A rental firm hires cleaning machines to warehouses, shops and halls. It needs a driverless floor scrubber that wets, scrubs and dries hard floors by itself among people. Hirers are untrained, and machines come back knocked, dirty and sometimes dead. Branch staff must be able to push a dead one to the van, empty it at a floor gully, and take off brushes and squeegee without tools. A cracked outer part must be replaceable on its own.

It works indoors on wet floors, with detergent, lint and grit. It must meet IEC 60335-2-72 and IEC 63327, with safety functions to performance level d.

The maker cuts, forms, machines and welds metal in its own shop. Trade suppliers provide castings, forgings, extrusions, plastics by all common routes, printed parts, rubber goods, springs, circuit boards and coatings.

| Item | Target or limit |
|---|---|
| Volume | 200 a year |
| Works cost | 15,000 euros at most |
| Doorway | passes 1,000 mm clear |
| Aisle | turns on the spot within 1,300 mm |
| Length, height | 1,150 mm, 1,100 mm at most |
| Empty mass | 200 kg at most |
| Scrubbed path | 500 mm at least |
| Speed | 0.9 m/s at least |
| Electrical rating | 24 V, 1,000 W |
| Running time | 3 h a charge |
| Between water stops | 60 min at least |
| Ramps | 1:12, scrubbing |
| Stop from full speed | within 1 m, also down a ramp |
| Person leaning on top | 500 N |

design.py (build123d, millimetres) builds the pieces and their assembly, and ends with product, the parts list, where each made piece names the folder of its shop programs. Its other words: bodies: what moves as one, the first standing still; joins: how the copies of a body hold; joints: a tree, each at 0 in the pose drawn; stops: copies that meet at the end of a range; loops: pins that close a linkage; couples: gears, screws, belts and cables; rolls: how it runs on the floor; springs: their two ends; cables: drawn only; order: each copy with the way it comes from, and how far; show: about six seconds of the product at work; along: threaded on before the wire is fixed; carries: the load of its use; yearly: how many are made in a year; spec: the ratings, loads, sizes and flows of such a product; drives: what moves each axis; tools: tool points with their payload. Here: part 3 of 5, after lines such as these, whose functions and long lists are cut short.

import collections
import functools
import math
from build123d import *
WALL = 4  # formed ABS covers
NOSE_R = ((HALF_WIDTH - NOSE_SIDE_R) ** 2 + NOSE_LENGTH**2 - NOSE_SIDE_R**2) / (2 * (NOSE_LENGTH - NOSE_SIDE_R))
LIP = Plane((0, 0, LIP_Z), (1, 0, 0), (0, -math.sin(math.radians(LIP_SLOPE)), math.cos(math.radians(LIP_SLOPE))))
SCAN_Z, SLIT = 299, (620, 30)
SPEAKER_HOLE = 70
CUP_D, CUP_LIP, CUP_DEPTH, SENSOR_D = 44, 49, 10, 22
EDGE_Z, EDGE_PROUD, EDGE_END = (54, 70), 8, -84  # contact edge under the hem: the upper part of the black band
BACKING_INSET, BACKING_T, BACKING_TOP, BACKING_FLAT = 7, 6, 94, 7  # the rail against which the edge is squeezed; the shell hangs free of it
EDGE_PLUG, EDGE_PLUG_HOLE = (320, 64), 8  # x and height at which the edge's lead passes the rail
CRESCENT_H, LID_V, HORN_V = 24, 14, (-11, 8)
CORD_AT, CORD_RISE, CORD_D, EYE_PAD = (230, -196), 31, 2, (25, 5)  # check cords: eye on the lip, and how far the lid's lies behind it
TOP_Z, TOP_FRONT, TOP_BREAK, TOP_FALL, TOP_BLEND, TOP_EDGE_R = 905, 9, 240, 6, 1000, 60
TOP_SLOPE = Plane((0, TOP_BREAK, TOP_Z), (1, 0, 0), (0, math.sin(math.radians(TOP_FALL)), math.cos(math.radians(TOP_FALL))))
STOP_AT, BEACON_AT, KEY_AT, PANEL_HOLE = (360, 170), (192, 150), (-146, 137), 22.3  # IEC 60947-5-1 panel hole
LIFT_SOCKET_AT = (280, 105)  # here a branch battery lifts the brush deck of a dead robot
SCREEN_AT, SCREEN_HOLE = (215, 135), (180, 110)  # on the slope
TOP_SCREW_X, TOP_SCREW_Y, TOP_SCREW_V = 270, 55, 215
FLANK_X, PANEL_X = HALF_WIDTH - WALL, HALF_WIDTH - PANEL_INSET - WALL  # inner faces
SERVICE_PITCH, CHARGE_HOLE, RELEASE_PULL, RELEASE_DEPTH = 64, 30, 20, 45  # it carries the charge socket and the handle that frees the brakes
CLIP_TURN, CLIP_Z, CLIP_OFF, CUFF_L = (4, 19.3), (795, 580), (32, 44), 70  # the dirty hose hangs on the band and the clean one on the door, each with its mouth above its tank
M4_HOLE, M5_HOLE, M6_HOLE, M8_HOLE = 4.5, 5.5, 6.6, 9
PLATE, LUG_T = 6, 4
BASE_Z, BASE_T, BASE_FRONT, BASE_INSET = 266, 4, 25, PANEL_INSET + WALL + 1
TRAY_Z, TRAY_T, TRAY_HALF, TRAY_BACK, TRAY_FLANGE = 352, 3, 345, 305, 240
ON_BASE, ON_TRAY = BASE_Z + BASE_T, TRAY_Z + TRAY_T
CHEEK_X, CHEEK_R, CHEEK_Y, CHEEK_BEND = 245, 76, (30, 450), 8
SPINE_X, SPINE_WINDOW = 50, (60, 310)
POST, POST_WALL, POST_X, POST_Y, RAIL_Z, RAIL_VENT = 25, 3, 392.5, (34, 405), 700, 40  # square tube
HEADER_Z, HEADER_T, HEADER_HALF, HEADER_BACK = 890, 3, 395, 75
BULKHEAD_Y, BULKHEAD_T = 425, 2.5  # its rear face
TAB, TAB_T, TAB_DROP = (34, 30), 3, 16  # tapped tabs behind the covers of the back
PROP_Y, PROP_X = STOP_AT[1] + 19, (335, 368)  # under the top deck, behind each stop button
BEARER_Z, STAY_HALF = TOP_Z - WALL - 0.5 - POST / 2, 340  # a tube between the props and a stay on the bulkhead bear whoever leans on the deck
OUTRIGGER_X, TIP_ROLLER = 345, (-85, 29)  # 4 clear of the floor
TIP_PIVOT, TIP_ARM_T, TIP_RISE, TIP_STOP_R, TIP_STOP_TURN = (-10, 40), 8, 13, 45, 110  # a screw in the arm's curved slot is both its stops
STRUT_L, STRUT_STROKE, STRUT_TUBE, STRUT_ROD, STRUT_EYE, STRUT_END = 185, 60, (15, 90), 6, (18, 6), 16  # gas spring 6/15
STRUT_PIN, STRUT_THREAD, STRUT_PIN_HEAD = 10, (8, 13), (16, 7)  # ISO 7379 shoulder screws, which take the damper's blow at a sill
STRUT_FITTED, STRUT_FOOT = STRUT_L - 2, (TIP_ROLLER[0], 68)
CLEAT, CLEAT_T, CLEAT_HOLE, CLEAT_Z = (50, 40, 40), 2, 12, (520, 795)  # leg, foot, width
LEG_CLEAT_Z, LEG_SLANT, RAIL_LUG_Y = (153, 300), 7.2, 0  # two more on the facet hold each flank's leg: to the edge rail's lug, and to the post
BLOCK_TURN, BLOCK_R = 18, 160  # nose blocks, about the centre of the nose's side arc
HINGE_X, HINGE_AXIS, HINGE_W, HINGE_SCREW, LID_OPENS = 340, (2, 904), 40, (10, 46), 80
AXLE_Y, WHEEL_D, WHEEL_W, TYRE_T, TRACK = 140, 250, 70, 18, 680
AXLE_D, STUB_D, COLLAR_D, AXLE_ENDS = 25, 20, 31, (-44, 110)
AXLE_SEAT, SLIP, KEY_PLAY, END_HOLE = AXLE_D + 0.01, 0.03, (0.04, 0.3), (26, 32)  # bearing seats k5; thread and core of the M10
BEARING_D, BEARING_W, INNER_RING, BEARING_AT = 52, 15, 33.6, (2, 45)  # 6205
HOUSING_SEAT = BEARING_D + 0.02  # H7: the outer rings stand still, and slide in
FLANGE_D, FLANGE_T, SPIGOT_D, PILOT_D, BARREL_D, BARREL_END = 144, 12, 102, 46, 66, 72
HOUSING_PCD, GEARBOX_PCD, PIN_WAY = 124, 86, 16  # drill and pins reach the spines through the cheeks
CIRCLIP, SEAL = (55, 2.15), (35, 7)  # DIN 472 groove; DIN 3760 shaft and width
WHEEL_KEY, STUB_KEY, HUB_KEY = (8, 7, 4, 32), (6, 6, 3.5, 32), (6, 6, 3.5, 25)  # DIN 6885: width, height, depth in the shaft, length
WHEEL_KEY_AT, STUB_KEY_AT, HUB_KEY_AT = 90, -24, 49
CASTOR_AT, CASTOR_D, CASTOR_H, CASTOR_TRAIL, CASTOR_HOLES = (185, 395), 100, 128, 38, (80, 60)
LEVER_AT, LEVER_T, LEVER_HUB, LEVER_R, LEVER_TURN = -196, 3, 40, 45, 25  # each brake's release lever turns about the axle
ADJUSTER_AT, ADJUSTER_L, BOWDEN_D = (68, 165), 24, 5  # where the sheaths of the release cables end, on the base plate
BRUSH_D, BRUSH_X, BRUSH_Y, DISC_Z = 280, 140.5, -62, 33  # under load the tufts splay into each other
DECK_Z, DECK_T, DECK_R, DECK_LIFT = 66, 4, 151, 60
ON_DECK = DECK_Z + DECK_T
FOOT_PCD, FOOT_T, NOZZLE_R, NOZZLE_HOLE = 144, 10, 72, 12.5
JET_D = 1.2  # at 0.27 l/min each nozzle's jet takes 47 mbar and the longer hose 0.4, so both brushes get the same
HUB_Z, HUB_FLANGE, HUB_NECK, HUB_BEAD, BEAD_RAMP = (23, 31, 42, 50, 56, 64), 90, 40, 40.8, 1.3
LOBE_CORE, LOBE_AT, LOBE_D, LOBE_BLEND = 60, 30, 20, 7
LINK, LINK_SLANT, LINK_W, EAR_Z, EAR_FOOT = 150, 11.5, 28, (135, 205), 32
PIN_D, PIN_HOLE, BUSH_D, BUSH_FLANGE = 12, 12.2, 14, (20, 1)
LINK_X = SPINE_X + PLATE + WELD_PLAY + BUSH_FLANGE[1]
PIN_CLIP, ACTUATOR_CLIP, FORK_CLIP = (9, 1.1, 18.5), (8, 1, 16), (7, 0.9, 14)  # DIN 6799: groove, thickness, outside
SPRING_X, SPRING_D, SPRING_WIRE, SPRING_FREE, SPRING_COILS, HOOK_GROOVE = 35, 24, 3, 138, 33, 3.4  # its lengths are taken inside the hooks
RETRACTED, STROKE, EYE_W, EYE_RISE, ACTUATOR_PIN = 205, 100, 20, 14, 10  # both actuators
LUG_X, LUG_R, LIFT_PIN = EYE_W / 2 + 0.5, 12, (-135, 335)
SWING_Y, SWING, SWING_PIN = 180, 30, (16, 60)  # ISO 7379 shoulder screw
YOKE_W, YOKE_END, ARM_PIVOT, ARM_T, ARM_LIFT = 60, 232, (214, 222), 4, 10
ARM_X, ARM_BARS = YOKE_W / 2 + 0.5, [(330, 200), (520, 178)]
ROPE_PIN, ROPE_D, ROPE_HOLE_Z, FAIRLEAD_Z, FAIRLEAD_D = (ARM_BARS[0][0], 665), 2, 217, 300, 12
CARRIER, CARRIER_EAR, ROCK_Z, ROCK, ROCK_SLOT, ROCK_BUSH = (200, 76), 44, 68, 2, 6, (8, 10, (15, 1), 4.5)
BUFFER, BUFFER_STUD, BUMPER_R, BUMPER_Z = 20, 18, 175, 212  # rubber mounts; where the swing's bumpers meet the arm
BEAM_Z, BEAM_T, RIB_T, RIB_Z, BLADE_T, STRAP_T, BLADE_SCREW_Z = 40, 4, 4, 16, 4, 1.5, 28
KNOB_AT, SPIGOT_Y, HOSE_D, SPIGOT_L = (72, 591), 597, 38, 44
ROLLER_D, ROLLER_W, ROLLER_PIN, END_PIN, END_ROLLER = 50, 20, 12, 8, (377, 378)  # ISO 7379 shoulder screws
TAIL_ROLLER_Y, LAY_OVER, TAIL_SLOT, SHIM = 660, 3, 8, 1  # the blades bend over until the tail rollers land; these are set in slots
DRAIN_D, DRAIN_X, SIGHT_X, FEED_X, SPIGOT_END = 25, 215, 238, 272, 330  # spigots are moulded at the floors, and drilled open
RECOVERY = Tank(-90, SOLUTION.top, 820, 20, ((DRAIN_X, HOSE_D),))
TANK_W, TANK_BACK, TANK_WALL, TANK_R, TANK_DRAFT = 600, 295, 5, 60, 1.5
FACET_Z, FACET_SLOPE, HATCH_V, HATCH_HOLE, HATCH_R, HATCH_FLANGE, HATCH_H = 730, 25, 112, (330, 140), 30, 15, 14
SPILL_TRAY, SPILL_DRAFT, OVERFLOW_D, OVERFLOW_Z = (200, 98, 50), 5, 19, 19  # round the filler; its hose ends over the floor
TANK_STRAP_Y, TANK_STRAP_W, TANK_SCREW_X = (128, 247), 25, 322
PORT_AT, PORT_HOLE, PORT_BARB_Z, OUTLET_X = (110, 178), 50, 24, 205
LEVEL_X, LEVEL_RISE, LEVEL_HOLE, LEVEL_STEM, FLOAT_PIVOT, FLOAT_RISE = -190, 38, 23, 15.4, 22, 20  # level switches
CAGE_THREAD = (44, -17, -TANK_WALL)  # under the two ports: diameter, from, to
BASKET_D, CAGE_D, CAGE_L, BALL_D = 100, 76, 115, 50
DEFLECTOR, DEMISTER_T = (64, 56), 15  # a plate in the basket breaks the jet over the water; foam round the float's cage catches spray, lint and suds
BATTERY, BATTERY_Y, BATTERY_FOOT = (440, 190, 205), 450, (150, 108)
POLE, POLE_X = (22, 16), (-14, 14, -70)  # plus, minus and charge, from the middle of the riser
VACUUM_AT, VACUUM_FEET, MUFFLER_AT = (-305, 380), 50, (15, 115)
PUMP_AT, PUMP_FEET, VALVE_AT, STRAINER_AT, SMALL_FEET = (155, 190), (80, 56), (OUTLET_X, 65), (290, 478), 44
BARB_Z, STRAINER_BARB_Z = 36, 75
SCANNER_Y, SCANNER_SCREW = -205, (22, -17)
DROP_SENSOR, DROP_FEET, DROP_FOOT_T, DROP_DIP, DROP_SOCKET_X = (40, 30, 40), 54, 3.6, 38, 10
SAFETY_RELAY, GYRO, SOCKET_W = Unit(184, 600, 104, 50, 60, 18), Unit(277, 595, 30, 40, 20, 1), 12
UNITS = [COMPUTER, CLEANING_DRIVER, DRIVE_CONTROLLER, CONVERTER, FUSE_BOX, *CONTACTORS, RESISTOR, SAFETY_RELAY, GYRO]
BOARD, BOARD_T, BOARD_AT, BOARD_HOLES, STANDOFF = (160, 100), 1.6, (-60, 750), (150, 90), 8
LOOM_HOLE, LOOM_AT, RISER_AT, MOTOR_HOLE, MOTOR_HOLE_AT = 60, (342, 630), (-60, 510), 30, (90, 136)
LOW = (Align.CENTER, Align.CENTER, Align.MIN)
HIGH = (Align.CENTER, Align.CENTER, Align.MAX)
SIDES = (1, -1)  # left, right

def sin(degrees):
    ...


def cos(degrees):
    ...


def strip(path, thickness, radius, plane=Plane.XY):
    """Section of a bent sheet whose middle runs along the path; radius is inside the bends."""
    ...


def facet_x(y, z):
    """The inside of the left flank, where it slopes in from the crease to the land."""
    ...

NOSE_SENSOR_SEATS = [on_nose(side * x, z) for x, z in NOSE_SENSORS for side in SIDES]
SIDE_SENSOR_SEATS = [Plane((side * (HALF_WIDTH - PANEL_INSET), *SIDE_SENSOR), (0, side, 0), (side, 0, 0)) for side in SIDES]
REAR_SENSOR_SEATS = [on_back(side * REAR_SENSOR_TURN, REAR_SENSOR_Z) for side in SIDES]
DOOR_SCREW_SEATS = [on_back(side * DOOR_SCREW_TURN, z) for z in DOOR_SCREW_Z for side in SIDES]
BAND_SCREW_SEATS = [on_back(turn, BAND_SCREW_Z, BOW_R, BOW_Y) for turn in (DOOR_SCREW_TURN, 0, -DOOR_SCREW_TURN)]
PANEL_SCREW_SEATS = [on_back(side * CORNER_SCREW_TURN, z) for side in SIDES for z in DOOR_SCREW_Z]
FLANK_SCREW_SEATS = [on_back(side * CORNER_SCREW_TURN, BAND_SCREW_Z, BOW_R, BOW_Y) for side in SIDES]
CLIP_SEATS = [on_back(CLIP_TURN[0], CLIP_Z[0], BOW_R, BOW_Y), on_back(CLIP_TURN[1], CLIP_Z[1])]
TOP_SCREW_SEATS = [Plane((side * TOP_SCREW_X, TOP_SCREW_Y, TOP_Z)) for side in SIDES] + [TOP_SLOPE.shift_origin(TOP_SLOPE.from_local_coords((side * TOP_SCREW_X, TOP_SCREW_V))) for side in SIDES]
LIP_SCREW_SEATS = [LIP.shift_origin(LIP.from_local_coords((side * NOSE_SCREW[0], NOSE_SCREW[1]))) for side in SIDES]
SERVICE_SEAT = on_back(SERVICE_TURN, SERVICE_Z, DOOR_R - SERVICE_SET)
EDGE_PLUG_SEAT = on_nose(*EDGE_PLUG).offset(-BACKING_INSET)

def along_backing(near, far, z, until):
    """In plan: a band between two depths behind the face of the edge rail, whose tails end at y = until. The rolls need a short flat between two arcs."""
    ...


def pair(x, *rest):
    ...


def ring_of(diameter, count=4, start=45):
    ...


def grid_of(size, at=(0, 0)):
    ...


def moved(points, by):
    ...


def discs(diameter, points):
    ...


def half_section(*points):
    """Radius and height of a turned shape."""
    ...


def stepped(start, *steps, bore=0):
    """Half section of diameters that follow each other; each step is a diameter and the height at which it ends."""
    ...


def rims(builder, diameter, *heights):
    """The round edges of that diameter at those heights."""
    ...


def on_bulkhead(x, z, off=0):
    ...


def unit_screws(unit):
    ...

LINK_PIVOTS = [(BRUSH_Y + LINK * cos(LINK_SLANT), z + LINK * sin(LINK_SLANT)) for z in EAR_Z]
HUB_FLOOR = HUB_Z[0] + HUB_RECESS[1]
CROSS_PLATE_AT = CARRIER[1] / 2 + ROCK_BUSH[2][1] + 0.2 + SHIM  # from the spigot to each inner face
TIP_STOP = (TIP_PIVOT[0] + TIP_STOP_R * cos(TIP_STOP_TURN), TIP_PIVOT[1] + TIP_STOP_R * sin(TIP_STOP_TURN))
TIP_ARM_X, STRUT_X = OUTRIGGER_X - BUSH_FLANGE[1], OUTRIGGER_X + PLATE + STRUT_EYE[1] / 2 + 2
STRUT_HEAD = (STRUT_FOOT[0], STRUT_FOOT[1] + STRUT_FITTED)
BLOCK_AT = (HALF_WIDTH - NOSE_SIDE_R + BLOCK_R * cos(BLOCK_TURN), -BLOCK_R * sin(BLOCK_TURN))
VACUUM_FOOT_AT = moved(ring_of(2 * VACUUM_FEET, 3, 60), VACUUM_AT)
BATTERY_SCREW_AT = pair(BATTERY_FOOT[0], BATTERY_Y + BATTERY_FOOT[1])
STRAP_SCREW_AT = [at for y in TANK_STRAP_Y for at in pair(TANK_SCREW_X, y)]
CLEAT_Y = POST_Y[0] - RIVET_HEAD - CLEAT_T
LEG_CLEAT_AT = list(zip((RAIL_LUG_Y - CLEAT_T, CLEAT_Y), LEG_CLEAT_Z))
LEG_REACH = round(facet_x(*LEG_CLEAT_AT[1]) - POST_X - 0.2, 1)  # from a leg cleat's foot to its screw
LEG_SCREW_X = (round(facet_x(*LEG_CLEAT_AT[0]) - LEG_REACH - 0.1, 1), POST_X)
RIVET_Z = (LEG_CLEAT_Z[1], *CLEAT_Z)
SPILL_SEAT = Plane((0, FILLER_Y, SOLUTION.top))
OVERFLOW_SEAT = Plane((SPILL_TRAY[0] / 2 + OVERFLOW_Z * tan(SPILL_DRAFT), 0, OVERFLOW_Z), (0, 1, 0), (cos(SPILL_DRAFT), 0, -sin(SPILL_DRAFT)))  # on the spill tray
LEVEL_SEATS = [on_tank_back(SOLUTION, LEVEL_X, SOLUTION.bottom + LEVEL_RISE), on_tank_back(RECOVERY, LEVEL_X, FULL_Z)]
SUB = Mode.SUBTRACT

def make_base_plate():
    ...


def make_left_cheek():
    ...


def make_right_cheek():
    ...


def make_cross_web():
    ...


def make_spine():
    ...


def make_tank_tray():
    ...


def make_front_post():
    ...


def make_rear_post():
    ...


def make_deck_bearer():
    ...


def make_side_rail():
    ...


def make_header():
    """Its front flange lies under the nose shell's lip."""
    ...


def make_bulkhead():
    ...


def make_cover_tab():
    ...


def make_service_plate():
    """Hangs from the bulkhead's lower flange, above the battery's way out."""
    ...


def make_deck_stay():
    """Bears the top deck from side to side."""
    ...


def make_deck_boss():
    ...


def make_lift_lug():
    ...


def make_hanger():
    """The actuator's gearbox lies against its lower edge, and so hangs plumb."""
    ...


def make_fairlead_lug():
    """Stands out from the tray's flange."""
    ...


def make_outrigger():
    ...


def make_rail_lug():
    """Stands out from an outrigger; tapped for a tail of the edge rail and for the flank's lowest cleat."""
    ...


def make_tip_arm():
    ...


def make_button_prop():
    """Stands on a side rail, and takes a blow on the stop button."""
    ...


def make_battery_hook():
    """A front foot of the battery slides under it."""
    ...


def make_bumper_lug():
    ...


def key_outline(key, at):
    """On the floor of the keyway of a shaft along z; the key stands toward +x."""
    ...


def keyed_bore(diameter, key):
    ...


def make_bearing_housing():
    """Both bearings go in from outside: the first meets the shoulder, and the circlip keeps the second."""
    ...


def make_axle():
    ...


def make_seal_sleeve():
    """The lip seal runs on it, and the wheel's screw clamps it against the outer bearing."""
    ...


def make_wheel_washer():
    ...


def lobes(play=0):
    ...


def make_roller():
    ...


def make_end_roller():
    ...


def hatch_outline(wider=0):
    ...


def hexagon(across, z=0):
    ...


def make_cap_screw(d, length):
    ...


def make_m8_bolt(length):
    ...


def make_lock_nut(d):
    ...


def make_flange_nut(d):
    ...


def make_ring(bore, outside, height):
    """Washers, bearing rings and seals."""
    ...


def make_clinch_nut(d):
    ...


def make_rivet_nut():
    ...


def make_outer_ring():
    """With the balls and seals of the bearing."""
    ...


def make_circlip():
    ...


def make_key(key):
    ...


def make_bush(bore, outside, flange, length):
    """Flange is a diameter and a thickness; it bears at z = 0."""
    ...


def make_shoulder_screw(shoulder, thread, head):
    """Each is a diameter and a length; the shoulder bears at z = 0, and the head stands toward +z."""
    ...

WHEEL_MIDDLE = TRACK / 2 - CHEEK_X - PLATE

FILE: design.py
GEARBOX_END, MOTOR_END, BRAKE_END, ENCODER_END = -90, -190, -220, -242


def make_wheel_rim():
    r, near, far = WHEEL_D / 2 - TYRE_T, WHEEL_MIDDLE - WHEEL_W / 2, WHEEL_MIDDLE + WHEEL_W / 2
    with BuildPart() as rim:
        revolve(stepped(BARREL_END + 2, (54, WHEEL_MIDDLE - 4), (2 * r, WHEEL_MIDDLE + 4), (54, AXLE_ENDS[1] + 1)))
        revolve(stepped(near, (2 * r, far), bore=2 * r - 12))
        extrude(discs(40, ring_of(130, 6)), far, mode=SUB)
        extrude(keyed_bore(AXLE_D, WHEEL_KEY), far, mode=SUB)
    return rim.part


def make_tyre():
    near, far = WHEEL_MIDDLE - WHEEL_W / 2, WHEEL_MIDDLE + WHEEL_W / 2
    with BuildPart() as tyre:
        revolve(stepped(near, (WHEEL_D, far), bore=WHEEL_D - 2 * TYRE_T))
        fillet(rims(tyre, WHEEL_D, near, far), 10)
    return tyre.part


def make_drive_gearbox():
    with BuildPart() as gearbox:
        revolve(stepped(GEARBOX_END, (80, GEARBOX_END + 10), (75, -PLATE - 12), (100, -PLATE), (PILOT_D - 0.06, 0)))
        revolve(stepped(AXLE_ENDS[0] - 4, (34.2, -3.9), (30, 0)), mode=SUB)
        extrude(discs(6, ring_of(GEARBOX_PCD, start=0)), -PLATE - 12, mode=SUB)
    return gearbox.part


def make_drive_output():
    with BuildPart() as sleeve:
        revolve(stepped(AXLE_ENDS[0] - 3.9, (34, -4)))
        extrude(keyed_bore(STUB_D, STUB_KEY), AXLE_ENDS[0] - 1, mode=SUB)
    return sleeve.part


def drive_stage(start, end, diameter):
    """A length of the gearmotor, with its socket toward +x."""
    with BuildPart() as stage:
        revolve(stepped(start, (diameter, end)))
        chamfer(rims(stage, diameter, start), 2)
        with Locations((diameter / 2, 0, start + 12)):
            Box(12, 16, 14)
    return stage.part


def make_drive_motor():
    return drive_stage(MOTOR_END, GEARBOX_END, 80)


def make_drive_brake():
    with BuildPart() as brake:
        add(drive_stage(BRAKE_END, MOTOR_END, 72))
        revolve(stepped(LEVER_AT - 0.1, (80, LEVER_AT + LEVER_T + 0.1), bore=LEVER_HUB), mode=SUB)
    return brake.part


def make_brake_lever():
    """Points to +x. Turned, it rides up ramps inside the brake and lifts the armature off the disc."""
    with BuildPart() as lever:
        with BuildSketch(Plane.XY.offset(LEVER_AT)):
            Circle(LEVER_HUB / 2 + 8)
            with Locations((LEVER_R / 2, 0)):
                SlotCenterToCenter(LEVER_R, 10)
            Circle(LEVER_HUB / 2 + 0.05, mode=SUB)
            add(discs(3, [(LEVER_R, 0)]), mode=SUB)
        extrude(amount=LEVER_T)
    return lever.part


def make_cable_adjuster():
    """Its collar stands on the plate at z = 0."""
    with BuildPart() as adjuster:
        revolve(stepped(-BASE_T - 4, (6, 0), (8, ADJUSTER_L)))
        extrude(hexagon(10), 4)
        Hole(1.25)
    return adjuster.part


def make_release_body():
    """The service plate's face is z = 0."""
    with BuildPart() as body:
        revolve(stepped(-RELEASE_DEPTH, (20, -16), (22, 0), (30, 8)))
        with Locations((0, 0, 8)):
            Hole(4.05, RELEASE_DEPTH)
        extrude(discs(2, pair(BOWDEN_D / 2, 0)), -RELEASE_DEPTH, mode=SUB)
    return body.part


def make_release_handle():
    """A quarter turn locks it when it is pulled out."""
    with BuildPart() as handle:
        revolve(stepped(12 - RELEASE_DEPTH, (8, 8), (12, 28)))
        with Locations((0, 0, 28)):
            Box(60, 14, 12, align=LOW)
        fillet(handle.edges().filter_by(Axis.Y), 4)
    return handle.part


def make_drive_encoder():
    return drive_stage(ENCODER_END, BRAKE_END, 56)


CASTOR_AXLE = Location((-CASTOR_TRAIL, 0, CASTOR_D / 2 - CASTOR_H), (90, 0, 0))


def make_castor_plate():
    with BuildPart() as plate:
        with BuildSketch():
            RectangleRounded(85, 100, 7.5)
            add(discs(M8_HOLE, grid_of(CASTOR_HOLES[::-1])), mode=SUB)
        extrude(amount=-3)
        revolve(stepped(-18.7, (18, -15.7), (12, -7.8), (56, -3)))  # king pin and upper race
    return plate.part


def make_castor_fork():
    with BuildPart() as fork:
        with BuildSketch(Plane.YZ):
            with Locations((0, -13 - CASTOR_H)):
                RectangleRounded(49, 2 * CASTOR_H, 6)
                RectangleRounded(44, 2 * CASTOR_H - 5, 3.5, mode=SUB)
        extrude(amount=CASTOR_D, both=True)
        with BuildSketch(Plane.XZ):
            add(discs(26, [(-CASTOR_TRAIL, CASTOR_D / 2 - CASTOR_H)]))
            with Locations((0, -18)):
                Rectangle(64, 10)
            make_hull()
        extrude(amount=CASTOR_D, both=True, mode=Mode.INTERSECT)
        revolve(stepped(-13, (64, -8)))  # lower race
        Cylinder(6.1, 40, mode=SUB)
        with Locations(CASTOR_AXLE):
            Cylinder(5, 62)
    return fork.part


def make_castor_wheel():
    with BuildPart() as wheel:
        with Locations(CASTOR_AXLE):
            Cylinder(CASTOR_D / 2, 32)
        fillet(wheel.edges().filter_by(GeomType.CIRCLE), 5)
        with Locations(CASTOR_AXLE):
            with Locations((0, 0, 16), (0, 0, -16)):
                Cylinder(34, 18, mode=SUB)
            Cylinder(11, 43.6)
            Cylinder(5.1, 50, mode=SUB)
    return wheel.part


def strut_eye(z, way):
    """Its pin lies along y, and its neck points up (way 1) or down."""
    with BuildSketch(Plane.XZ) as eye:
        with Locations((0, z)):
            Circle(STRUT_EYE[0] / 2)
            with Locations((0, way * STRUT_END / 2)):
                Rectangle(STRUT_ROD + 3, STRUT_END)
            Circle(STRUT_PIN / 2 + 0.05, mode=SUB)
    return eye.sketch


def make_strut_tube():
    diameter, length = STRUT_TUBE
    with BuildPart() as tube:
        revolve(stepped(STRUT_END, (diameter, STRUT_END + length)))
        fillet(rims(tube, diameter, STRUT_END, STRUT_END + length), 1.5)
        with Locations((0, 0, STRUT_END + length)):
            Hole(STRUT_ROD / 2 + 0.05, length - 6)
        extrude(strut_eye(0, 1), STRUT_EYE[1] / 2, both=True)
    return tube.part


def make_strut_rod():
    with BuildPart() as rod:
        revolve(stepped(STRUT_END + STRUT_STROKE + 6, (STRUT_ROD, STRUT_FITTED - STRUT_END)))
        extrude(strut_eye(STRUT_FITTED, -1), STRUT_EYE[1] / 2, both=True)
    return rod.part


# ==== Bought units of the cleaning gear
BRUSH_MOTOR_Z = (ON_DECK + 70, ON_DECK + 190)


def make_brush_gearbox():
    with BuildPart() as gearbox:
        with BuildSketch(Plane.XY.offset(ON_DECK)):
            for turn in (45, -45):
                SlotCenterToCenter(FOOT_PCD, 24, rotation=turn)
            add(discs(M8_HOLE, ring_of(FOOT_PCD)), mode=SUB)
        extrude(amount=FOOT_T)
        revolve(stepped(DECK_Z, (50, ON_DECK), (110, BRUSH_MOTOR_Z[0])))
        chamfer(rims(gearbox, 110, BRUSH_MOTOR_Z[0]), 8)
        revolve(stepped(DECK_Z, (25.1, ON_DECK + 10), (30, ON_DECK + 14.2), (25.1, ON_DECK + 40.2)), mode=SUB)
    return gearbox.part


def make_brush_motor():
    low, high = BRUSH_MOTOR_Z
    with BuildPart() as motor:
        revolve(stepped(low, (90, high - 24), (94, high)))
        fillet(rims(motor, 94, high), 8)
        with Locations((0, -47, high - 36)):  # socket
            Box(24, 16, 20)
    return motor.part


def make_brush_shaft():
    with BuildPart() as shaft:
        revolve(stepped(HUB_FLOOR + 1, (STUB_D - SLIP, HUB_Z[-1]), (25, ON_DECK + 10.1), (29.8, ON_DECK + 14.1), (25, ON_DECK + 40)))
        extrude(Plane.YZ.offset(STUB_D / 2 - STUB_KEY[2]) * key_outline(HUB_KEY, HUB_KEY_AT), 10, mode=SUB)
        Cylinder(4, HUB_FLOOR + 23, align=LOW, mode=SUB)
    return shaft.part

def make_brush_block():
    _, bead, neck, flange, *_ = HUB_Z
    r, barb, clear, funnel, trough = BRUSH_D / 2 - 6, HUB_NECK / 2 + 0.1, HUB_BEAD / 2 + 0.1, LOBE_CORE / 2, flange - 10
    throat = neck - (funnel - clear)  # the funnel falls at 45 degrees
    with BuildPart() as block:
        revolve(half_section((barb, bead), (clear + 1.6, bead), (clear + 1.6, throat - 0.7), (funnel - 0.7, neck - 3), (funnel + 3, neck - 3), (funnel + 3, DISC_Z), (r, DISC_Z), (r, flange - 2),
                             (NOZZLE_R + 16, flange), (NOZZLE_R + 6, trough), (NOZZLE_R - 6, trough), (NOZZLE_R - 16, flange), (funnel, flange), (funnel, neck), (clear, throat), (barb, bead + 0.6)))
        extrude(lobes(0.3), flange - neck, mode=SUB)
        chamfer([e for e in block.edges(Select.LAST) if abs(e.center().Z - flange) < 0.01], 3)  # leads the hub's lobes in
        extrude(discs(10, ring_of(2 * NOZZLE_R, 12)), flange, mode=SUB)  # water falls from the trough to the floor
        with Locations((0, 0, bead)):  # slits make spring fingers of the funnel
            with PolarLocations((barb + funnel) / 2 - 1, 8):
                Box(funnel - barb + 2, 3, neck - bead, align=LOW, mode=SUB)
    return block.part


def make_bristles():
    with BuildPart() as tufts:
        revolve(half_section((NOZZLE_R + 14, 0), (BRUSH_D / 2, 0), (BRUSH_D / 2 - 8, DISC_Z), (NOZZLE_R + 14, DISC_Z)))
        with PolarLocations(110, 18):
            Box(70, 6, DISC_Z - 4, rotation=(0, 0, 20), align=LOW, mode=SUB)
    return tufts.part


def make_actuator_housing():
    """The rear pin lies along y; the rod points to +z, and the motor lies at -x."""
    with BuildPart() as housing:
        with BuildSketch(Plane.XY.offset(EYE_RISE)):
            with Locations((-19, 0)):
                SlotCenterToCenter(38, 44)
        extrude(amount=30)
        fillet(housing.edges().group_by(Axis.Z)[0] + housing.edges().group_by(Axis.Z)[-1], 2.5)
        revolve(stepped(44, (33, RETRACTED - 33), (36, RETRACTED - 19), bore=EYE_W + 0.2))
        with BuildSketch(Plane.XZ):
            with Locations((0, EYE_RISE / 2)):
                SlotCenterToCenter(EYE_RISE, EYE_W, rotation=90)
            Circle(ACTUATOR_PIN / 2 + 0.1, mode=SUB)
        extrude(amount=EYE_W / 2, both=True)
        with Locations((-38, 0, 44)):
            Cylinder(17, 58, align=LOW)
    return housing.part


def make_actuator_rod():
    """Run right in."""
    with BuildPart() as rod:
        revolve(stepped(44.5, (EYE_W, RETRACTED + 9)))
        chamfer(rims(rod, EYE_W, RETRACTED + 9), 2)
        with BuildSketch(Plane.XZ):
            add(discs(ACTUATOR_PIN + 0.2, [(0, RETRACTED)]))
        extrude(amount=EYE_W, both=True, mode=SUB)
    return rod.part


def make_nozzle():
    tip = -DECK_T - 8
    with BuildPart() as nozzle:
        revolve(stepped(tip, (12, 0), (9, 26)))
        extrude(hexagon(17), 6)
        revolve(stepped(tip, (JET_D, tip + 2), (6, 26)), mode=SUB)
    return nozzle.part


def make_vacuum_motor():
    with BuildPart() as vacuum:
        revolve(stepped(0, (124, 12), (92, 100), (144, 170), (HOSE_D, 200)))
        fillet(rims(vacuum, 144, 100, 170), 8)
        extrude(discs(6, moved(VACUUM_FOOT_AT, [-v for v in VACUUM_AT])), 12, mode=SUB)
        with Locations((0, 0, 200)):
            Hole(HOSE_D / 2 - 3, 40)
        with Locations((-46, 0, 50)):  # socket
            Box(12, 20, 20)
        with Locations((MUFFLER_AT[0], 70, 135)):  # exhaust horn
            Cylinder(20, 50, rotation=(90, 0, 0))
    return vacuum.part


def make_muffler():
    with BuildPart() as muffler:
        with Locations((*MUFFLER_AT, 3 - BUFFER)):
            Cylinder(30, 180, align=LOW)
            Cylinder(20, 170, align=LOW, mode=SUB)
        with Locations((MUFFLER_AT[0], 70, 135)):
            Cylinder(20, 52, rotation=(90, 0, 0), mode=SUB)
    return muffler.part


def make_pump():
    with BuildPart() as pump:
        with BuildSketch():
            RectangleRounded(PUMP_FEET[0] + 16, PUMP_FEET[1] + 14, 6)
        extrude(amount=10)
        with Locations((-25, 0, BARB_Z)):
            Cylinder(28, 100, rotation=(0, 90, 0))
        with Locations((OUTLET_X - PUMP_AT[0], 0, BARB_Z)):
            Box(52, 62, 62)
            Cylinder(6.5, 100, rotation=(90, 0, 0))
        extrude(discs(5, grid_of(PUMP_FEET)), 10, mode=SUB)
    return pump.part


def make_solenoid_valve():
    with BuildPart() as valve:
        Box(SMALL_FEET + 14, 30, 10, align=LOW)
        Cylinder(15, BARB_Z + 12, align=LOW)
        with Locations((0, 0, BARB_Z)):
            Cylinder(6.5, 60, rotation=(90, 0, 0))
            Cylinder(4.5, 34, rotation=(0, -90, 0), align=LOW)
        with Locations((0, 0, BARB_Z + 12)):  # coil
            Box(32, 32, 26, align=LOW)
        extrude(discs(5, pair(SMALL_FEET / 2, 0)), 10, mode=SUB)
    return valve.part


def make_strainer():
    """Both barbs point to -y; the bowl unscrews upward, and the lever shuts the inlet."""
    with BuildPart() as strainer:
        Box(SMALL_FEET + 12, 36, 10, align=LOW)
        revolve(stepped(10, (32, STRAINER_BARB_Z + 16), (46, STRAINER_BARB_Z + 26), (42, STRAINER_BARB_Z + 66)))
        fillet(rims(strainer, 42, STRAINER_BARB_Z + 66), 12)
        for diameter, z in ((DRAIN_D, STRAINER_BARB_Z), (13, BARB_Z)):
            with Locations((0, 0, z)):
                Cylinder(diameter / 2, 40, rotation=(90, 0, 0), align=LOW)
        with Locations((0, 14, STRAINER_BARB_Z)):  # lever
            Box(40, 12, 10, align=(Align.CENTER, Align.MIN, Align.CENTER))
        extrude(discs(5, pair(SMALL_FEET / 2, 0)), 10, mode=SUB)
    return strainer.part


def make_tank_strap():
    x, foot, top, corner = TANK_W / 2 + 1, ON_TRAY + STRAP_T / 2, RECOVERY.top + STRAP_T / 2, RECOVERY.edge
    half = [(TANK_SCREW_X + 12, foot), (x, foot), (x, RECOVERY.bottom + corner), (x - 6, top - corner / 2), (x - 6 - corner / 2, top)]
    with BuildPart() as strap:
        extrude(strip(half + [(-x, z) for x, z in half[::-1]], STRAP_T, 4, Plane.XZ), TANK_STRAP_W / 2, both=True)
        with Locations((TANK_W / 3, 0, top)):
            Box(42, TANK_STRAP_W + 8, 13, align=LOW)
        with Locations(*pair(TANK_SCREW_X, 0, foot)):
            Cylinder(M6_HOLE / 2, 10, mode=SUB)
    return strap.part


def make_hatch_ring():
    """Welded on the tank at z = 0."""
    with BuildPart() as ring:
        extrude(hatch_outline(-0.3), -TANK_WALL)
        extrude(hatch_outline(HATCH_FLANGE), 4)
        extrude(hatch_outline(2), HATCH_H)
        extrude(hatch_outline(-4), HATCH_H, both=True, mode=SUB)
    return ring.part


def make_hatch_cover():
    with BuildPart() as cover:
        extrude(Plane.XY.offset(HATCH_H - 8) * hatch_outline(6), 12)
        fillet(cover.edges().group_by(Axis.Z)[-1], 3)
        extrude(hatch_outline(2.3), HATCH_H, mode=SUB)
        with Locations(*pair(HATCH_HOLE[0] / 2 - 40, 0, HATCH_H + 4)):  # turn latches
            Cylinder(20, 3, align=LOW)
            Box(8, 50, 14, align=LOW)
    return cover.part


def make_hose_tail():
    with BuildPart() as tail:
        revolve(stepped(-WALL, (OVERFLOW_D, 0), (OVERFLOW_D + 5, 3), (OVERFLOW_D, 25), bore=OVERFLOW_D - 4))
    return tail.part


def make_hose_clip(hose, off):
    """Stands on a cover at z = 0; the hose runs along y."""
    cuff = hose + 6
    with BuildPart() as clip:
        Cylinder(7, off - cuff / 2, align=LOW)
        with BuildSketch(Plane.XZ):
            with Locations((0, off)):
                Circle(cuff / 2 + 2.5)
                Circle(cuff / 2, mode=SUB)
                Rectangle(0.85 * cuff, cuff, align=(Align.CENTER, Align.MIN), mode=SUB)
        extrude(amount=9, both=True)
        Cylinder(2.5, 8.5, align=LOW, mode=SUB)
    return clip.part


def make_hose_cap(hose):
    """Cuff and screw cap at the end of a drain hose."""
    with BuildPart() as cap:
        revolve(stepped(-CUFF_L / 2, (hose + 6, CUFF_L / 2 - 18), (hose + 12, CUFF_L / 2)))
        fillet(rims(cap, hose + 12, CUFF_L / 2), 3)
        revolve(stepped(-CUFF_L / 2, (hose - 4, CUFF_L / 2 - 3)), mode=SUB)
    return cap.part


def make_neck(hole, height):
    """Spin-welded at z = 0."""
    with BuildPart() as neck:
        revolve(stepped(-WALL - TANK_WALL, (hole - 0.6, 0), (hole + 20, 5), (hole + 6, height), bore=hole - 6))
    return neck.part


def make_screw_cap(hole, height):
    with BuildPart() as cap:
        revolve(stepped(height - 14, (hole + 14, height + 4)))
        fillet(rims(cap, hole + 14, height + 4), 3)
        Cylinder(hole / 2 + 3, height, align=LOW, mode=SUB)
        with Locations((0, 0, height + 4)):  # grip
            Box(hole, 10, 12, align=LOW)
    return cap.part


def make_port_elbow():
    """Spin-welded on a tank at z = 0; its barb points to +y. A basket or a float's cage screws on its nipple, inside the tank."""
    with BuildPart() as elbow:
        revolve(stepped(CAGE_THREAD[1], (CAGE_THREAD[0], -TANK_WALL), (PORT_HOLE - 0.6, 0), (PORT_HOLE + 20, 4), (HOSE_D + 6, PORT_BARB_Z + HOSE_D / 2 + 3)))
        with Locations((0, 0, PORT_BARB_Z)):
            Cylinder(HOSE_D / 2, HOSE_D + 15, rotation=(-90, 0, 0), align=LOW)
            Cylinder(HOSE_D / 2 - 2.5, HOSE_D + 15, rotation=(-90, 0, 0), align=LOW, mode=SUB)
            Cylinder(HOSE_D / 2 - 2, PORT_BARB_Z - CAGE_THREAD[1], align=HIGH, mode=SUB)
    return elbow.part


def make_cage(diameter, ball=0):
    """Hangs under a port: the debris basket, or the cage of the float ball."""
    (thread, low, high), r = CAGE_THREAD, diameter / 2
    with BuildPart() as cage:
        revolve(half_section((0, -CAGE_L), (r, -CAGE_L), (r, low - 10), (thread / 2 + 3, low + 1), (thread / 2 + 3, high), (thread / 2, high), (thread / 2, low),
                             (r - 2, low - 11), (r - 2, 2 - CAGE_L), (0, 2 - CAGE_L)))
        with Locations((0, 0, 6 - CAGE_L)):
            with PolarLocations(r, 12 if ball else 24):
                Box(8, 12 if ball else 4, CAGE_L + low - 19, align=LOW, mode=SUB)
        if ball:
            with Locations((0, 0, ball / 2 + 1 - CAGE_L)):
                Sphere(ball / 2)
        else:
            revolve(stepped(-CAGE_L, (8, -DEFLECTOR[1] - 2), (DEFLECTOR[0], -DEFLECTOR[1])))
    return cage.part


def make_demister():
    """Stretched over the slots of the float's cage."""
    with BuildPart() as sleeve:
        revolve(stepped(-CAGE_L, (CAGE_D + 2 * DEMISTER_T, CAGE_THREAD[1] - 10), bore=CAGE_D - 1))
    return sleeve.part


def make_level_switch():
    """About the pivot of its float. It goes in from outside, and its nut swells the rubber seal in the hole."""
    with BuildPart() as switch:
        revolve(stepped(-8, (LEVEL_STEM, FLOAT_PIVOT - 12), (LEVEL_HOLE - 1, FLOAT_PIVOT - 10), (LEVEL_STEM, FLOAT_PIVOT), (32, FLOAT_PIVOT + 5), (10, FLOAT_PIVOT + 16)))
        extrude(sector(12, 255, 285 + FLOAT_RISE), 2.1, both=True, mode=SUB)
        Cylinder(3.2, 4.2, rotation=(0, 90, 0), mode=SUB)
        Cylinder(1.5, 6, rotation=(0, 90, 0))
    return switch.part


def make_level_seal():
    """As swollen: the hole squeezes its wall by a seventh."""
    with BuildPart() as seal:
        revolve(stepped(FLOAT_PIVOT - 10, (LEVEL_HOLE + 1.4, FLOAT_PIVOT), bore=LEVEL_STEM))
    return seal.part


def make_level_float():
    with BuildPart() as arm:
        revolve(stepped(-55, (14, -12)))
        extrude(sector(14, 255, 285), 2, both=True)
        Cylinder(3, 4, rotation=(0, 90, 0))
        Cylinder(1.55, 4, rotation=(0, 90, 0), mode=SUB)
    return arm.part


# ==== Bought electrics
def make_battery():
    with BuildPart() as battery:
        Box(*BATTERY, align=LOW)
        fillet(battery.edges().filter_by(Axis.Z) + battery.edges().group_by(Axis.Z)[-1], 8)
        with BuildSketch():
            with Locations(*pair(BATTERY_FOOT[0], 0)):
                RectangleRounded(40, 2 * BATTERY_FOOT[1] + 22, 6)
            add(discs(M6_HOLE, grid_of([2 * half for half in BATTERY_FOOT])), mode=SUB)
        extrude(amount=4)
        with Locations(*[(RISER_AT[0] + x, RISER_AT[1] - BATTERY_Y, BATTERY[2]) for x in POLE_X]):
            Cylinder(POLE[0] / 2, POLE[1], align=LOW)
    return battery.part


def make_terminal_cover():
    """Pushed over the battery's three poles; each lead passes a hole that is tight on it."""
    (diameter, height), (plus, minus, charge) = POLE, POLE_X
    with BuildPart() as cover:
        with BuildSketch():
            with Locations(((minus + charge) / 2, 0)):
                SlotCenterToCenter(minus - charge, diameter + 10)
        extrude(amount=height + 5)
        fillet(cover.edges().group_by(Axis.Z)[-1], 3)
        extrude(discs(diameter - 0.4, [(x, 0) for x in POLE_X]), height + 1, mode=SUB)
        extrude(discs(8, [(plus, 0), (minus, 5), (minus, -5), (charge, 0)]), height + 5, mode=SUB)
        extrude(discs(4, [(minus - 7, 0)]), height + 5, mode=SUB)
    return cover.part


def socket_at(unit, k):
    """Across the unit's edge: units of the upper row have their sockets below, those of the lower row above."""
    tiers = math.ceil(unit.sockets * SOCKET_W / unit.width)
    count = unit.sockets // tiers
    return (k % count + 0.5 - count / 2) * unit.width / count, math.copysign(unit.height / 2 + 8, LOOM_AT[1] - unit.z), (k // count + 0.5) * unit.depth / tiers


def make_unit(unit, fins=0):
    with BuildPart() as case:
        with BuildSketch():
            RectangleRounded(unit.width + 24, unit.height, 4)
            add(discs(M4_HOLE, pair(unit.width / 2 + 6, 0)), mode=SUB)
        extrude(amount=2)
        Box(unit.width, unit.height, unit.depth, align=LOW)
        if fins:
            with Locations((0, 0, unit.depth)):
                with GridLocations(unit.width / (fins + 1), 0, fins, 1):
                    Box(unit.width / (fins + 1) - 3, unit.height, 16, mode=SUB)
        for k in range(unit.sockets):
            x, y, z = socket_at(unit, k)
            with Locations((x, y - math.copysign(4, y), z)):
                Box(SOCKET_W, 8, SOCKET_W)
    return case.part


def make_scanner():
    """Hangs by its foot at z = 0."""
    scan = SCAN_Z - TRAY_Z
    with BuildPart() as scanner:
        Box(60, 60, 38, align=HIGH)
        fillet(scanner.edges().filter_by(Axis.Z), 4)
        revolve(half_section((0, -38), (27, -38), (23, scan - 20), (0, scan - 20)))
        extrude(discs(4, pair(*SCANNER_SCREW)), -10, mode=SUB)
        with Locations(*pair(34, 0, -20)):  # sockets: field outputs, and data
            Box(10, 14, 14)
    return scanner.part


def make_drop_sensor():
    """Hangs by its foot at z = 0; its window is the bevel at the front."""
    width, depth, height = DROP_SENSOR
    with BuildPart() as sensor:
        with BuildSketch(Plane.YZ):
            Polygon((-depth / 2, 0), (-depth / 2, 14 * cos(DROP_DIP) - height), (14 * sin(DROP_DIP) - depth / 2, -height), (depth / 2, -height), (depth / 2, 0), align=None)
        extrude(amount=width / 2, both=True)
        with BuildSketch():
            SlotCenterToCenter(DROP_FEET, 12)
            add(discs(M4_HOLE, pair(DROP_FEET / 2, 0)), mode=SUB)
        extrude(amount=-DROP_FOOT_T)
        with Locations(*pair(DROP_SOCKET_X, depth / 2, -20)):  # sockets: in, and on to a second sensor
            Box(12, 12, 12)
    return sensor.part


def make_safety_edge():
    (low, high), depth = EDGE_Z, BACKING_INSET + EDGE_PROUD
    with BuildPart() as edge:
        extrude(along_backing(-depth, 0, low, 0), high - low, dir=(0, 0, 1))
        rail = along_backing(0, BACKING_T, (low + high) / 2, 0)
        fillet([e for e in edge.edges().filter_by(Plane.XY) if rail.distance_to(e @ 0.5) > depth], 6)
        split(bisect_by=Plane.XZ.offset(-EDGE_END))
        with Locations(EDGE_PLUG_SEAT.offset(1)):  # socket
            Cylinder(EDGE_PLUG_HOLE / 2 - 0.5, 2 * BACKING_T + 1, align=HIGH)
    return edge.part


def make_sensor(depth):
    """In its cup's coordinates; its plug ends so far behind the cup's floor."""
    with BuildPart() as sensor:
        revolve(stepped(-CUP_DEPTH - depth, (8, 6 - CUP_DEPTH - depth), (SENSOR_D - 0.2, -CUP_DEPTH), (SENSOR_D + 3, -CUP_DEPTH + 2)))
        chamfer(rims(sensor, SENSOR_D + 3, -CUP_DEPTH + 2), 1)
    return sensor.part


def make_nose_unit(size, lens=None):
    """The nose's outside touches z = 0. A lens fills its window."""
    with BuildPart() as unit:
        Box(*size[:2], size[2] + WALL, align=HIGH)
        with Locations((0, 0, -NOSE_R)):
            Cylinder(NOSE_R - WALL, size[1], rotation=(90, 0, 0), mode=Mode.INTERSECT)
        if lens:
            with BuildSketch(Plane.XY.offset(-2 * WALL)):
                RectangleRounded(lens[0] - 0.6, lens[1] - 0.6, lens[1] / 2 - 0.4)
            extrude(amount=2 * WALL - 1.5)
    return unit.part


def make_speaker():
    with BuildPart() as speaker:
        revolve(half_section((0, -22), (20, -22), (20, -14), (SPEAKER_HOLE / 2 + 2, -3), (SPEAKER_HOLE / 2 + 8, -3), (SPEAKER_HOLE / 2 + 8, 0), (SPEAKER_HOLE / 2 - 2, 0), (8, -9), (0, -7)))
    return speaker.part


def make_panel_nut(thread):
    with BuildPart() as nut:
        extrude(hexagon(thread + 5), 5)
        Hole(thread / 2)
    return nut.part


def make_stop_body():
    """The panel's face is z = 0, as for all that stands on the top deck."""
    with BuildPart() as body:
        revolve(stepped(-46, (20, -16), (22, 0), (30, 10)))
        with Locations((0, 0, 10)):
            Hole(8.1, 20)
    return body.part


def make_stop_head():
    with BuildPart() as head:
        revolve(stepped(-6, (16, 14), (40, 28)))
        fillet(rims(head, 40, 28), 8)
    return head.part


def make_beacon_base():
    with BuildPart() as base:
        revolve(stepped(-20, (20, -16), (22, 0), (70, 14), (58, 20)))
        chamfer(rims(base, 70, 14), 2)
    return base.part


def make_beacon_dome():
    with BuildPart() as dome:
        revolve(half_section((0, 20), (29, 20), (29, 14), (33, 14), (30, 64), (0, 64)))
        fillet(rims(dome, 60, 64), 26)
    return dome.part


def make_key_switch():
    with BuildPart() as switch:
        revolve(stepped(-40, (20, -16), (22, 0), (30, 5), (20, 12)))
        chamfer(rims(switch, 30, 5), 2)
        with Locations((0, 0, 12)):  # keyway
            Box(2, 9, 16, mode=SUB)
    return switch.part


def make_lift_socket():
    with BuildPart() as socket:
        revolve(stepped(-30, (20, -16), (22, 0), (30, 4), (22, 14)))
    return socket.part


def make_bridge_plug():
    """Links the deck actuator to its driver; the plug of a branch battery takes its place."""
    with BuildPart() as bridge:
        revolve(half_section((0, 14), (11, 14), (11, 4), (14, 4), (14, 24), (0, 24)))
        chamfer(rims(bridge, 28, 24), 2)
    return bridge.part


def make_screen():
    with BuildPart() as screen:
        with BuildSketch():
            RectangleRounded(SCREEN_HOLE[0] + 18, SCREEN_HOLE[1] + 18, 10)
        extrude(amount=3)
        with BuildSketch():
            RectangleRounded(SCREEN_HOLE[0] - 2, SCREEN_HOLE[1] - 4, 8)
        extrude(amount=-20)
        with Locations((0, 0, 3)):
            Box(154, 87, 1, mode=SUB)
    return screen.part


def make_charge_socket():
    with BuildPart() as socket:
        revolve(stepped(-36, (26, -16), (CHARGE_HOLE, 0), (42, 4), (34, 14)))
        extrude(Plane.XY.offset(2) * discs(6, ring_of(16, 3)), 12, mode=SUB)
    return socket.part


def sector(radius, start, end):
    with BuildSketch(Plane.YZ) as wedge:
        with BuildLine():
            arc = CenterArc((0, 0), radius, start, end - start)
            Polyline(arc @ 1, (0, 0), arc @ 0)
        make_face()
    return wedge.sketch


def make_hinge_leaf():
    """The fixed half, about its axis x; the vane on its pin is the stop."""
    floor = HEADER_Z + HEADER_T - HINGE_AXIS[1]
    with BuildPart() as leaf:
        with BuildSketch(Plane.YZ):
            Circle(4.5)
            Polygon((0, 0), (0, floor), (4, floor), (4, 0), align=None)
        extrude(amount=-HINGE_W / 2)
        with Locations((0, 0, floor)):
            Box(HINGE_W, HINGE_SCREW[1] + 10, 3, align=(Align.CENTER, Align.MIN, Align.MIN))
            with Locations(*pair(*HINGE_SCREW)):
                Cylinder(M5_HOLE / 2, 10, mode=SUB)
        with BuildSketch(Plane.YZ):
            Circle(2)
        extrude(amount=HINGE_W / 2 + 0.3)
        extrude(sector(3.4, 0, 60), 8, dir=(1, 0, 0))
        with Locations((HINGE_W / 2 + 0.8, 0, 0)):
            Cylinder(3.5, 1, rotation=(0, 90, 0))
    return leaf.part


def make_hinge_flap():
    under = LIP.offset(CRESCENT_H)
    corner = under.from_local_coords((0, LID_V)) - Vector(0, *HINGE_AXIS)
    with BuildPart() as flap:
        with Locations(Plane(corner, LIP.x_dir, LIP.z_dir)):
            Box(HINGE_W, 50, 3, align=(Align.CENTER, Align.MAX, Align.MAX))
            with Locations((0.2, 0, 0)):
                Box(HINGE_W / 2 - 0.2, 4, 3, align=(Align.MIN, Align.MIN, Align.MAX))
        with BuildSketch(Plane.YZ.offset(0.2)):
            Circle(4.5)
        extrude(amount=HINGE_W / 2 - 0.2)
        Cylinder(2.03, 2 * HINGE_W, rotation=(0, 90, 0), mode=SUB)
        extrude(sector(3.6, -2, 60 + LID_OPENS), 8.2, dir=(1, 0, 0), mode=SUB)
    return flap.part


# ==== Places
def facing(origin, x_way, z_way):
    return Plane(origin, x_way, z_way).location


def across(x, y, z, side=1):
    """On a pin that lies across the robot: z points to that side, and x down."""
    return facing((x, y, z), (0, 0, -1), (side, 0, 0))


def behind(place, thickness):
    """For a nut on the far face of a plate."""
    return place * Pos(0, 0, -thickness) * FLIP


def both_sides(x, thickness):
    """For a flat piece that is built from x = 0."""
    return [Pos(x, 0, 0), Pos(-x - thickness, 0, 0)]


def leg_cleat_place(side, x, y, z):
    """Turned about its screw until its foot lies on the facet."""
    lean = facet_x(y + CLEAT[1] / 2, z + 0.5) - facet_x(y + CLEAT[1] / 2, z - 0.5)
    return facing((side * x, y, z), (side, 0, -lean), (lean, 0, side)) * Pos(LEG_REACH, 0, 0)


FLIP = Rot(180, 0, 0)
DRIVES = [facing((side * (CHEEK_X + PLATE), AXLE_Y, WHEEL_D / 2), (0, 0, 1), (side, 0, 0)) for side in SIDES]
LEVERS = [drive * Rot(0, 0, -90 * side) for drive, side in zip(DRIVES, SIDES)]
CASTORS = [facing((*at, CASTOR_H), (0, -1, 0), (0, 0, 1)) for at in pair(*CASTOR_AT)]
CASTOR_BOLT_AT = [at for castor in pair(*CASTOR_AT) for at in grid_of(CASTOR_HOLES, castor)]
DECK = Pos(0, BRUSH_Y, 0)
DECK_HALVES = [DECK, DECK * Rot(0, 0, 180)]
BRUSHES = [Pos(x, y, 0) for x, y in pair(BRUSH_X, BRUSH_Y)]
LINK_ENDS = [(side, pivot, (BRUSH_Y, z)) for side in SIDES for pivot, z in zip(LINK_PIVOTS, EAR_Z)]
LINKS = [facing((side * (LINK_X + PLATE / 2), (a[0] + b[0]) / 2, (a[1] + b[1]) / 2), (0, cos(LINK_SLANT), sin(LINK_SLANT)), (1, 0, 0)) for side, a, b in LINK_ENDS]
LINK_PINS = [(BRUSH_Y, z) for z in EAR_Z] + LINK_PIVOTS
SPRING_WAY = (Vector(0, *LINK_PIVOTS[0]) - Vector(0, BRUSH_Y, EAR_Z[1])).normalized()
SPRING_STARTS = [Vector(x, BRUSH_Y, EAR_Z[1]) - SPRING_WAY * PIN_CLIP[0] / 2 for x, in pair(SPRING_X)]
ACTUATORS = [facing((0, *at), (0, -1, 0), (0, 0, -1)) for at in (LIFT_PIN, ROPE_PIN)]  # deck, squeegee
ACTUATOR_PINS = [LIFT_PIN, ROPE_PIN]
TIP_ROLLERS = [across(side * TIP_ARM_X, *TIP_ROLLER, side) for side in SIDES]
TIP_SCREWS = [across(side * OUTRIGGER_X, *at, -side) for side in SIDES for at in (TIP_PIVOT, TIP_STOP)]
STRUTS = [facing((x, *STRUT_HEAD), (0, 1, 0), (0, 0, -1)) for x, in pair(STRUT_X)]
TAIL_ROLLERS = [across(side * (ARM_X + ARM_T + SHIM), TAIL_ROLLER_Y, ROLLER_D / 2 + LAY_OVER, side) for side in SIDES]
END_ROLLERS = [Pos(*at, BEAM_Z) * FLIP for at in pair(*END_ROLLER)]
CROSS_PLATES = [facing((0, SPIGOT_Y + way * CROSS_PLATE_AT, ROCK_Z), (1, 0, 0), (0, -way, 0)) for way in (-1, 1)]
BUMPERS = [Pos(0, SWING_Y) * Rot(0, 0, -side * SWING) * facing((side * (ARM_X + ARM_T + BUFFER), BUMPER_R, BUMPER_Z), (0, -side, 0), (-side, 0, 0)) for side in SIDES]
VACUUM = Pos(*VACUUM_AT, ON_BASE + BUFFER)
TAB_SEATS = [seat.offset(-WALL - 0.2) for seat in sorted(DOOR_SCREW_SEATS + PANEL_SCREW_SEATS + BAND_SCREW_SEATS + FLANK_SCREW_SEATS, key=lambda seat: seat.origin.Z)]
CLINCH_PLACES = [*[behind(seat.location, TAB_T) for seat in TAB_SEATS], *[behind(seat.location, WALL + TAB_T) for seat in TOP_SCREW_SEATS[2:]],
                 *[behind(seat.location, WALL + HEADER_T) for seat in LIP_SCREW_SEATS], *[behind(Pos(*at, ON_TRAY), TRAY_T) for at in STRAP_SCREW_AT],
                 *[behind(Pos(*at, ON_BASE), BASE_T) for at in BATTERY_SCREW_AT]]
LIP_EYES = [LIP.location * Pos(*at) for at in pair(*CORD_AT)]
LID_EYES = [place * Pos(0, CORD_RISE, CRESCENT_H) * FLIP for place in LIP_EYES]
CLEATS = [facing((side * FLANK_X, CLEAT_Y, z), (side, 0, 0), (0, 0, side)) for side in SIDES for z in CLEAT_Z]
LEG_CLEATS = [leg_cleat_place(side, x, *at) for side in SIDES for x, at in zip(LEG_SCREW_X, LEG_CLEAT_AT)]
CLEAT_SCREW_AT = [(side * x, y, z) for side in SIDES for x, (y, z) in (*zip(LEG_SCREW_X, LEG_CLEAT_AT), *[(POST_X, (CLEAT_Y, z)) for z in CLEAT_Z])]
BLOCKS = [Pos(side * BLOCK_AT[0], BLOCK_AT[1], ON_TRAY) * Rot(0, 0, 90 - side * (90 + BLOCK_TURN)) for side in SIDES]
HINGES = [Pos(x, *HINGE_AXIS) for x, in pair(HINGE_X)]
STOPS = [Pos(*at, TOP_Z) for at in pair(*STOP_AT)]
BEACON, KEY, LIFT_SOCKET = Pos(*BEACON_AT, TOP_Z), Pos(*KEY_AT, TOP_Z), Pos(*LIFT_SOCKET_AT, TOP_Z)
UNDER_PANEL = Pos(0, 0, -WALL - 5)
SCREEN = TOP_SLOPE.location * Pos(*SCREEN_AT)
SENSOR_SEATS = NOSE_SENSOR_SEATS + SIDE_SENSOR_SEATS + REAR_SENSOR_SEATS
LEVELS = [seat.offset(-FLOAT_PIVOT).location for seat in LEVEL_SEATS]
OVERFLOW = SPILL_SEAT.location * OVERFLOW_SEAT.location
HOSE_CAPS = [Pos(seat.offset(off).origin) for seat, off in zip(CLIP_SEATS, CLIP_OFF)]

if __name__ == "__main__":
    unit_place = lambda unit: on_bulkhead(unit.x, unit.z).location
    assembly = Compound(children=[
        # frame
        Location() * make_base_plate(),  # Base plate-1
        Location() * make_left_cheek(),  # Left cheek-1
        Location() * make_right_cheek(),  # Right cheek-1
        Location() * make_cross_web(),  # Cross web-1
        *[place * make_spine() for place in both_sides(SPINE_X, PLATE)],  # Spine
        Location() * make_tank_tray(),  # Tank tray-1
        *[Pos(x, POST_Y[0] + POST / 2, ON_BASE) * make_front_post() for x, in pair(POST_X)],  # Front post
        *[Pos(x, POST_Y[1] + POST / 2, ON_BASE) * make_rear_post() for x, in pair(POST_X)],  # Rear post
        *[facing((x, POST_Y[1], RAIL_Z), (1, 0, 0), (0, -1, 0)) * make_side_rail() for x, in pair(POST_X)],  # Side rail
        Location() * make_header(),  # Header-1
        Location() * make_bulkhead(),  # Bulkhead-1
        *[seat.location * make_cover_tab() for seat in TAB_SEATS],  # Cover tab
        SERVICE_SEAT.location * make_service_plate(),  # Service plate-1
        Location() * make_deck_stay(),  # Deck stay-1
        *[Pos(*at, HEADER_Z + HEADER_T) * make_deck_boss() for at in pair(TOP_SCREW_X, TOP_SCREW_Y)],  # Deck boss
        *[place * make_lift_lug() for place in both_sides(LUG_X, LUG_T)],  # Lift lug
        *[place * make_hanger() for place in both_sides(LUG_X, LUG_T)],  # Hanger
        Pos(0, ROPE_PIN[0], FAIRLEAD_Z) * make_fairlead_lug(),  # Fairlead lug-1
        *[place * make_outrigger() for place in both_sides(OUTRIGGER_X, PLATE)],  # Outrigger
        *[Pos(0, RAIL_LUG_Y + PLATE / 2) * Rot(0, 0, turn) * make_rail_lug() for turn in (0, 180)],  # Rail lug
        *[Pos(0, PROP_Y) * Rot(0, 0, turn) * make_button_prop() for turn in (0, 180)],  # Button prop
        across(-PROP_X[1], PROP_Y + (LUG_T + POST) / 2, BEARER_Z) * make_deck_bearer(),  # Deck bearer-1

        *[Pos(x, 0, 0) * make_battery_hook() for x, in pair(BATTERY_FOOT[0])],  # Battery hook
        *[place * make_bumper_lug() for place in BUMPERS],  # Bumper lug
        *[place * make_clinch_nut(6) for place in CLINCH_PLACES],  # Frame nut
        *[behind(on_bulkhead(*at).location, BULKHEAD_T) * make_clinch_nut(4) for unit in UNITS for at in unit_screws(unit)],  # Unit nut
        *[behind(on_bulkhead(*at).location, BULKHEAD_T) * make_clinch_nut(3) for at in grid_of(BOARD_HOLES, BOARD_AT)],  # Board nut
        *[facing((x, POST_Y[0], z), (1, 0, 0), (0, -1, 0)) * make_rivet_nut() for x, in pair(POST_X) for z in RIVET_Z],  # Rivet nut
        # wheel drives
        *[drive * make_bearing_housing() for drive in DRIVES],  # Bearing housing
        *[drive * make_axle() for drive in DRIVES],  # Axle
        *[drive * Pos(0, 0, z) * make_ring(AXLE_D, INNER_RING, BEARING_W) for drive in DRIVES for z in BEARING_AT],  # Bearing inner ring
        *[drive * Pos(0, 0, z) * make_outer_ring() for drive in DRIVES for z in BEARING_AT],  # Bearing outer ring
        *[drive * Pos(0, 0, BEARING_AT[1] + BEARING_W + 0.1) * make_circlip() for drive in DRIVES],  # Circlip
        *[drive * Pos(0, 0, BARREL_END - SEAL[1] - 1) * make_ring(SEAL[0], HOUSING_SEAT + 0.04, SEAL[1]) for drive in DRIVES],  # Shaft seal
        *[drive * make_seal_sleeve() for drive in DRIVES],  # Seal sleeve
        *[drive * Plane.YZ.offset(AXLE_D / 2 - WHEEL_KEY[2]).location * Pos(0, WHEEL_KEY_AT) * make_key(WHEEL_KEY) for drive in DRIVES],  # Wheel key
        *[drive * Plane.YZ.offset(STUB_D / 2 - STUB_KEY[2]).location * Pos(0, STUB_KEY_AT) * make_key(STUB_KEY) for drive in DRIVES],  # Stub key
        *[drive * make_drive_gearbox() for drive in DRIVES],  # Drive gearbox
        *[drive * make_drive_output() for drive in DRIVES],  # Drive output
        *[drive * make_drive_motor() for drive in DRIVES],  # Drive motor
        *[drive * make_drive_brake() for drive in DRIVES],  # Drive brake
        *[place * make_brake_lever() for place in LEVERS],  # Brake lever
        *[Pos(*at, ON_BASE) * make_cable_adjuster() for at in pair(*ADJUSTER_AT)],  # Cable adjuster
        *[drive * make_drive_encoder() for drive in DRIVES],  # Drive encoder
        *[drive * Pos(*at, FLANGE_T) * make_cap_screw(6, 30) for drive in DRIVES for at in ring_of(GEARBOX_PCD, start=0)],  # Gearbox screw
        *[drive * Pos(*at, FLANGE_T) * make_cap_screw(8, 30) for drive in DRIVES for at in ring_of(HOUSING_PCD, start=0)],  # Housing screw
        *[drive * Pos(*at, -PLATE) * FLIP * make_lock_nut(8) for drive in DRIVES for at in ring_of(HOUSING_PCD, start=0)],  # Housing nut
        *[drive * make_wheel_rim() for drive in DRIVES],  # Wheel rim
        *[drive * make_tyre() for drive in DRIVES],  # Tyre
        *[drive * Pos(0, 0, AXLE_ENDS[1] + 1) * make_wheel_washer() for drive in DRIVES],  # Wheel washer
        *[drive * Pos(0, 0, AXLE_ENDS[1] + 5) * make_cap_screw(10, 25) for drive in DRIVES],  # Wheel screw
        # castors and rollers
        *[place * make_castor_plate() for place in CASTORS],  # Castor plate
        *[place * make_castor_fork() for place in CASTORS],  # Castor fork
        *[place * make_castor_wheel() for place in CASTORS],  # Castor wheel
        *[Pos(*at, CASTOR_H - 3) * FLIP * make_m8_bolt(20) for at in CASTOR_BOLT_AT],  # Castor bolt
        *[Pos(*at, CASTOR_H + PLATE) * make_lock_nut(8) for at in CASTOR_BOLT_AT],  # Castor nut
        *[place * make_tip_arm() for place in both_sides(TIP_ARM_X - TIP_ARM_T, TIP_ARM_T)],  # Tip arm
        *[across(side * TIP_ARM_X, *TIP_PIVOT, -side) * make_bush(PIN_D, BUSH_D, BUSH_FLANGE, 8.8) for side in SIDES],  # Tip bush
        *[place * make_shoulder_screw((ROLLER_PIN, 10), (10, 16), (18, 8)) for place in TIP_SCREWS],  # Tip screw
        *[behind(place, PLATE) * make_flange_nut(10) for place in TIP_SCREWS],  # Tip nut
        *[place * make_strut_tube() for place in STRUTS],  # Strut tube
        *[place * make_strut_rod() for place in STRUTS],  # Strut rod
        *[across(side * (OUTRIGGER_X + PLATE), *STRUT_HEAD, side) * make_shoulder_screw((STRUT_PIN, 10), STRUT_THREAD, STRUT_PIN_HEAD) for side in SIDES],  # Upper strut screw
        *[across(side * TIP_ARM_X, *STRUT_FOOT, side) * make_shoulder_screw((STRUT_PIN, 16), STRUT_THREAD, STRUT_PIN_HEAD) for side in SIDES],  # Lower strut screw
        *[place * make_roller() for place in TIP_ROLLERS + TAIL_ROLLERS],  # Roller
        *[place * make_shoulder_screw((ROLLER_PIN, ROLLER_W), (10, 16), (18, 8)) for place in TIP_ROLLERS + TAIL_ROLLERS],  # Roller screw
        *[behind(place, grip) * make_flange_nut(10) for places, grip in ((TIP_ROLLERS, TIP_ARM_T), (TAIL_ROLLERS, SHIM + ARM_T)) for place in places],  # Roller nut
        *[place * FLIP * make_ring(10, 16, SHIM) for place in TAIL_ROLLERS],  # Roller shim
        *[place * make_end_roller() for place in END_ROLLERS],  # End roller
        *[place * make_shoulder_screw((END_PIN, ROLLER_W), (6, 11), (13, 5.5)) for place in END_ROLLERS],  # End screw
        *[behind(place, BEAM_T) * make_flange_nut(6) for place in END_ROLLERS],  # End nut
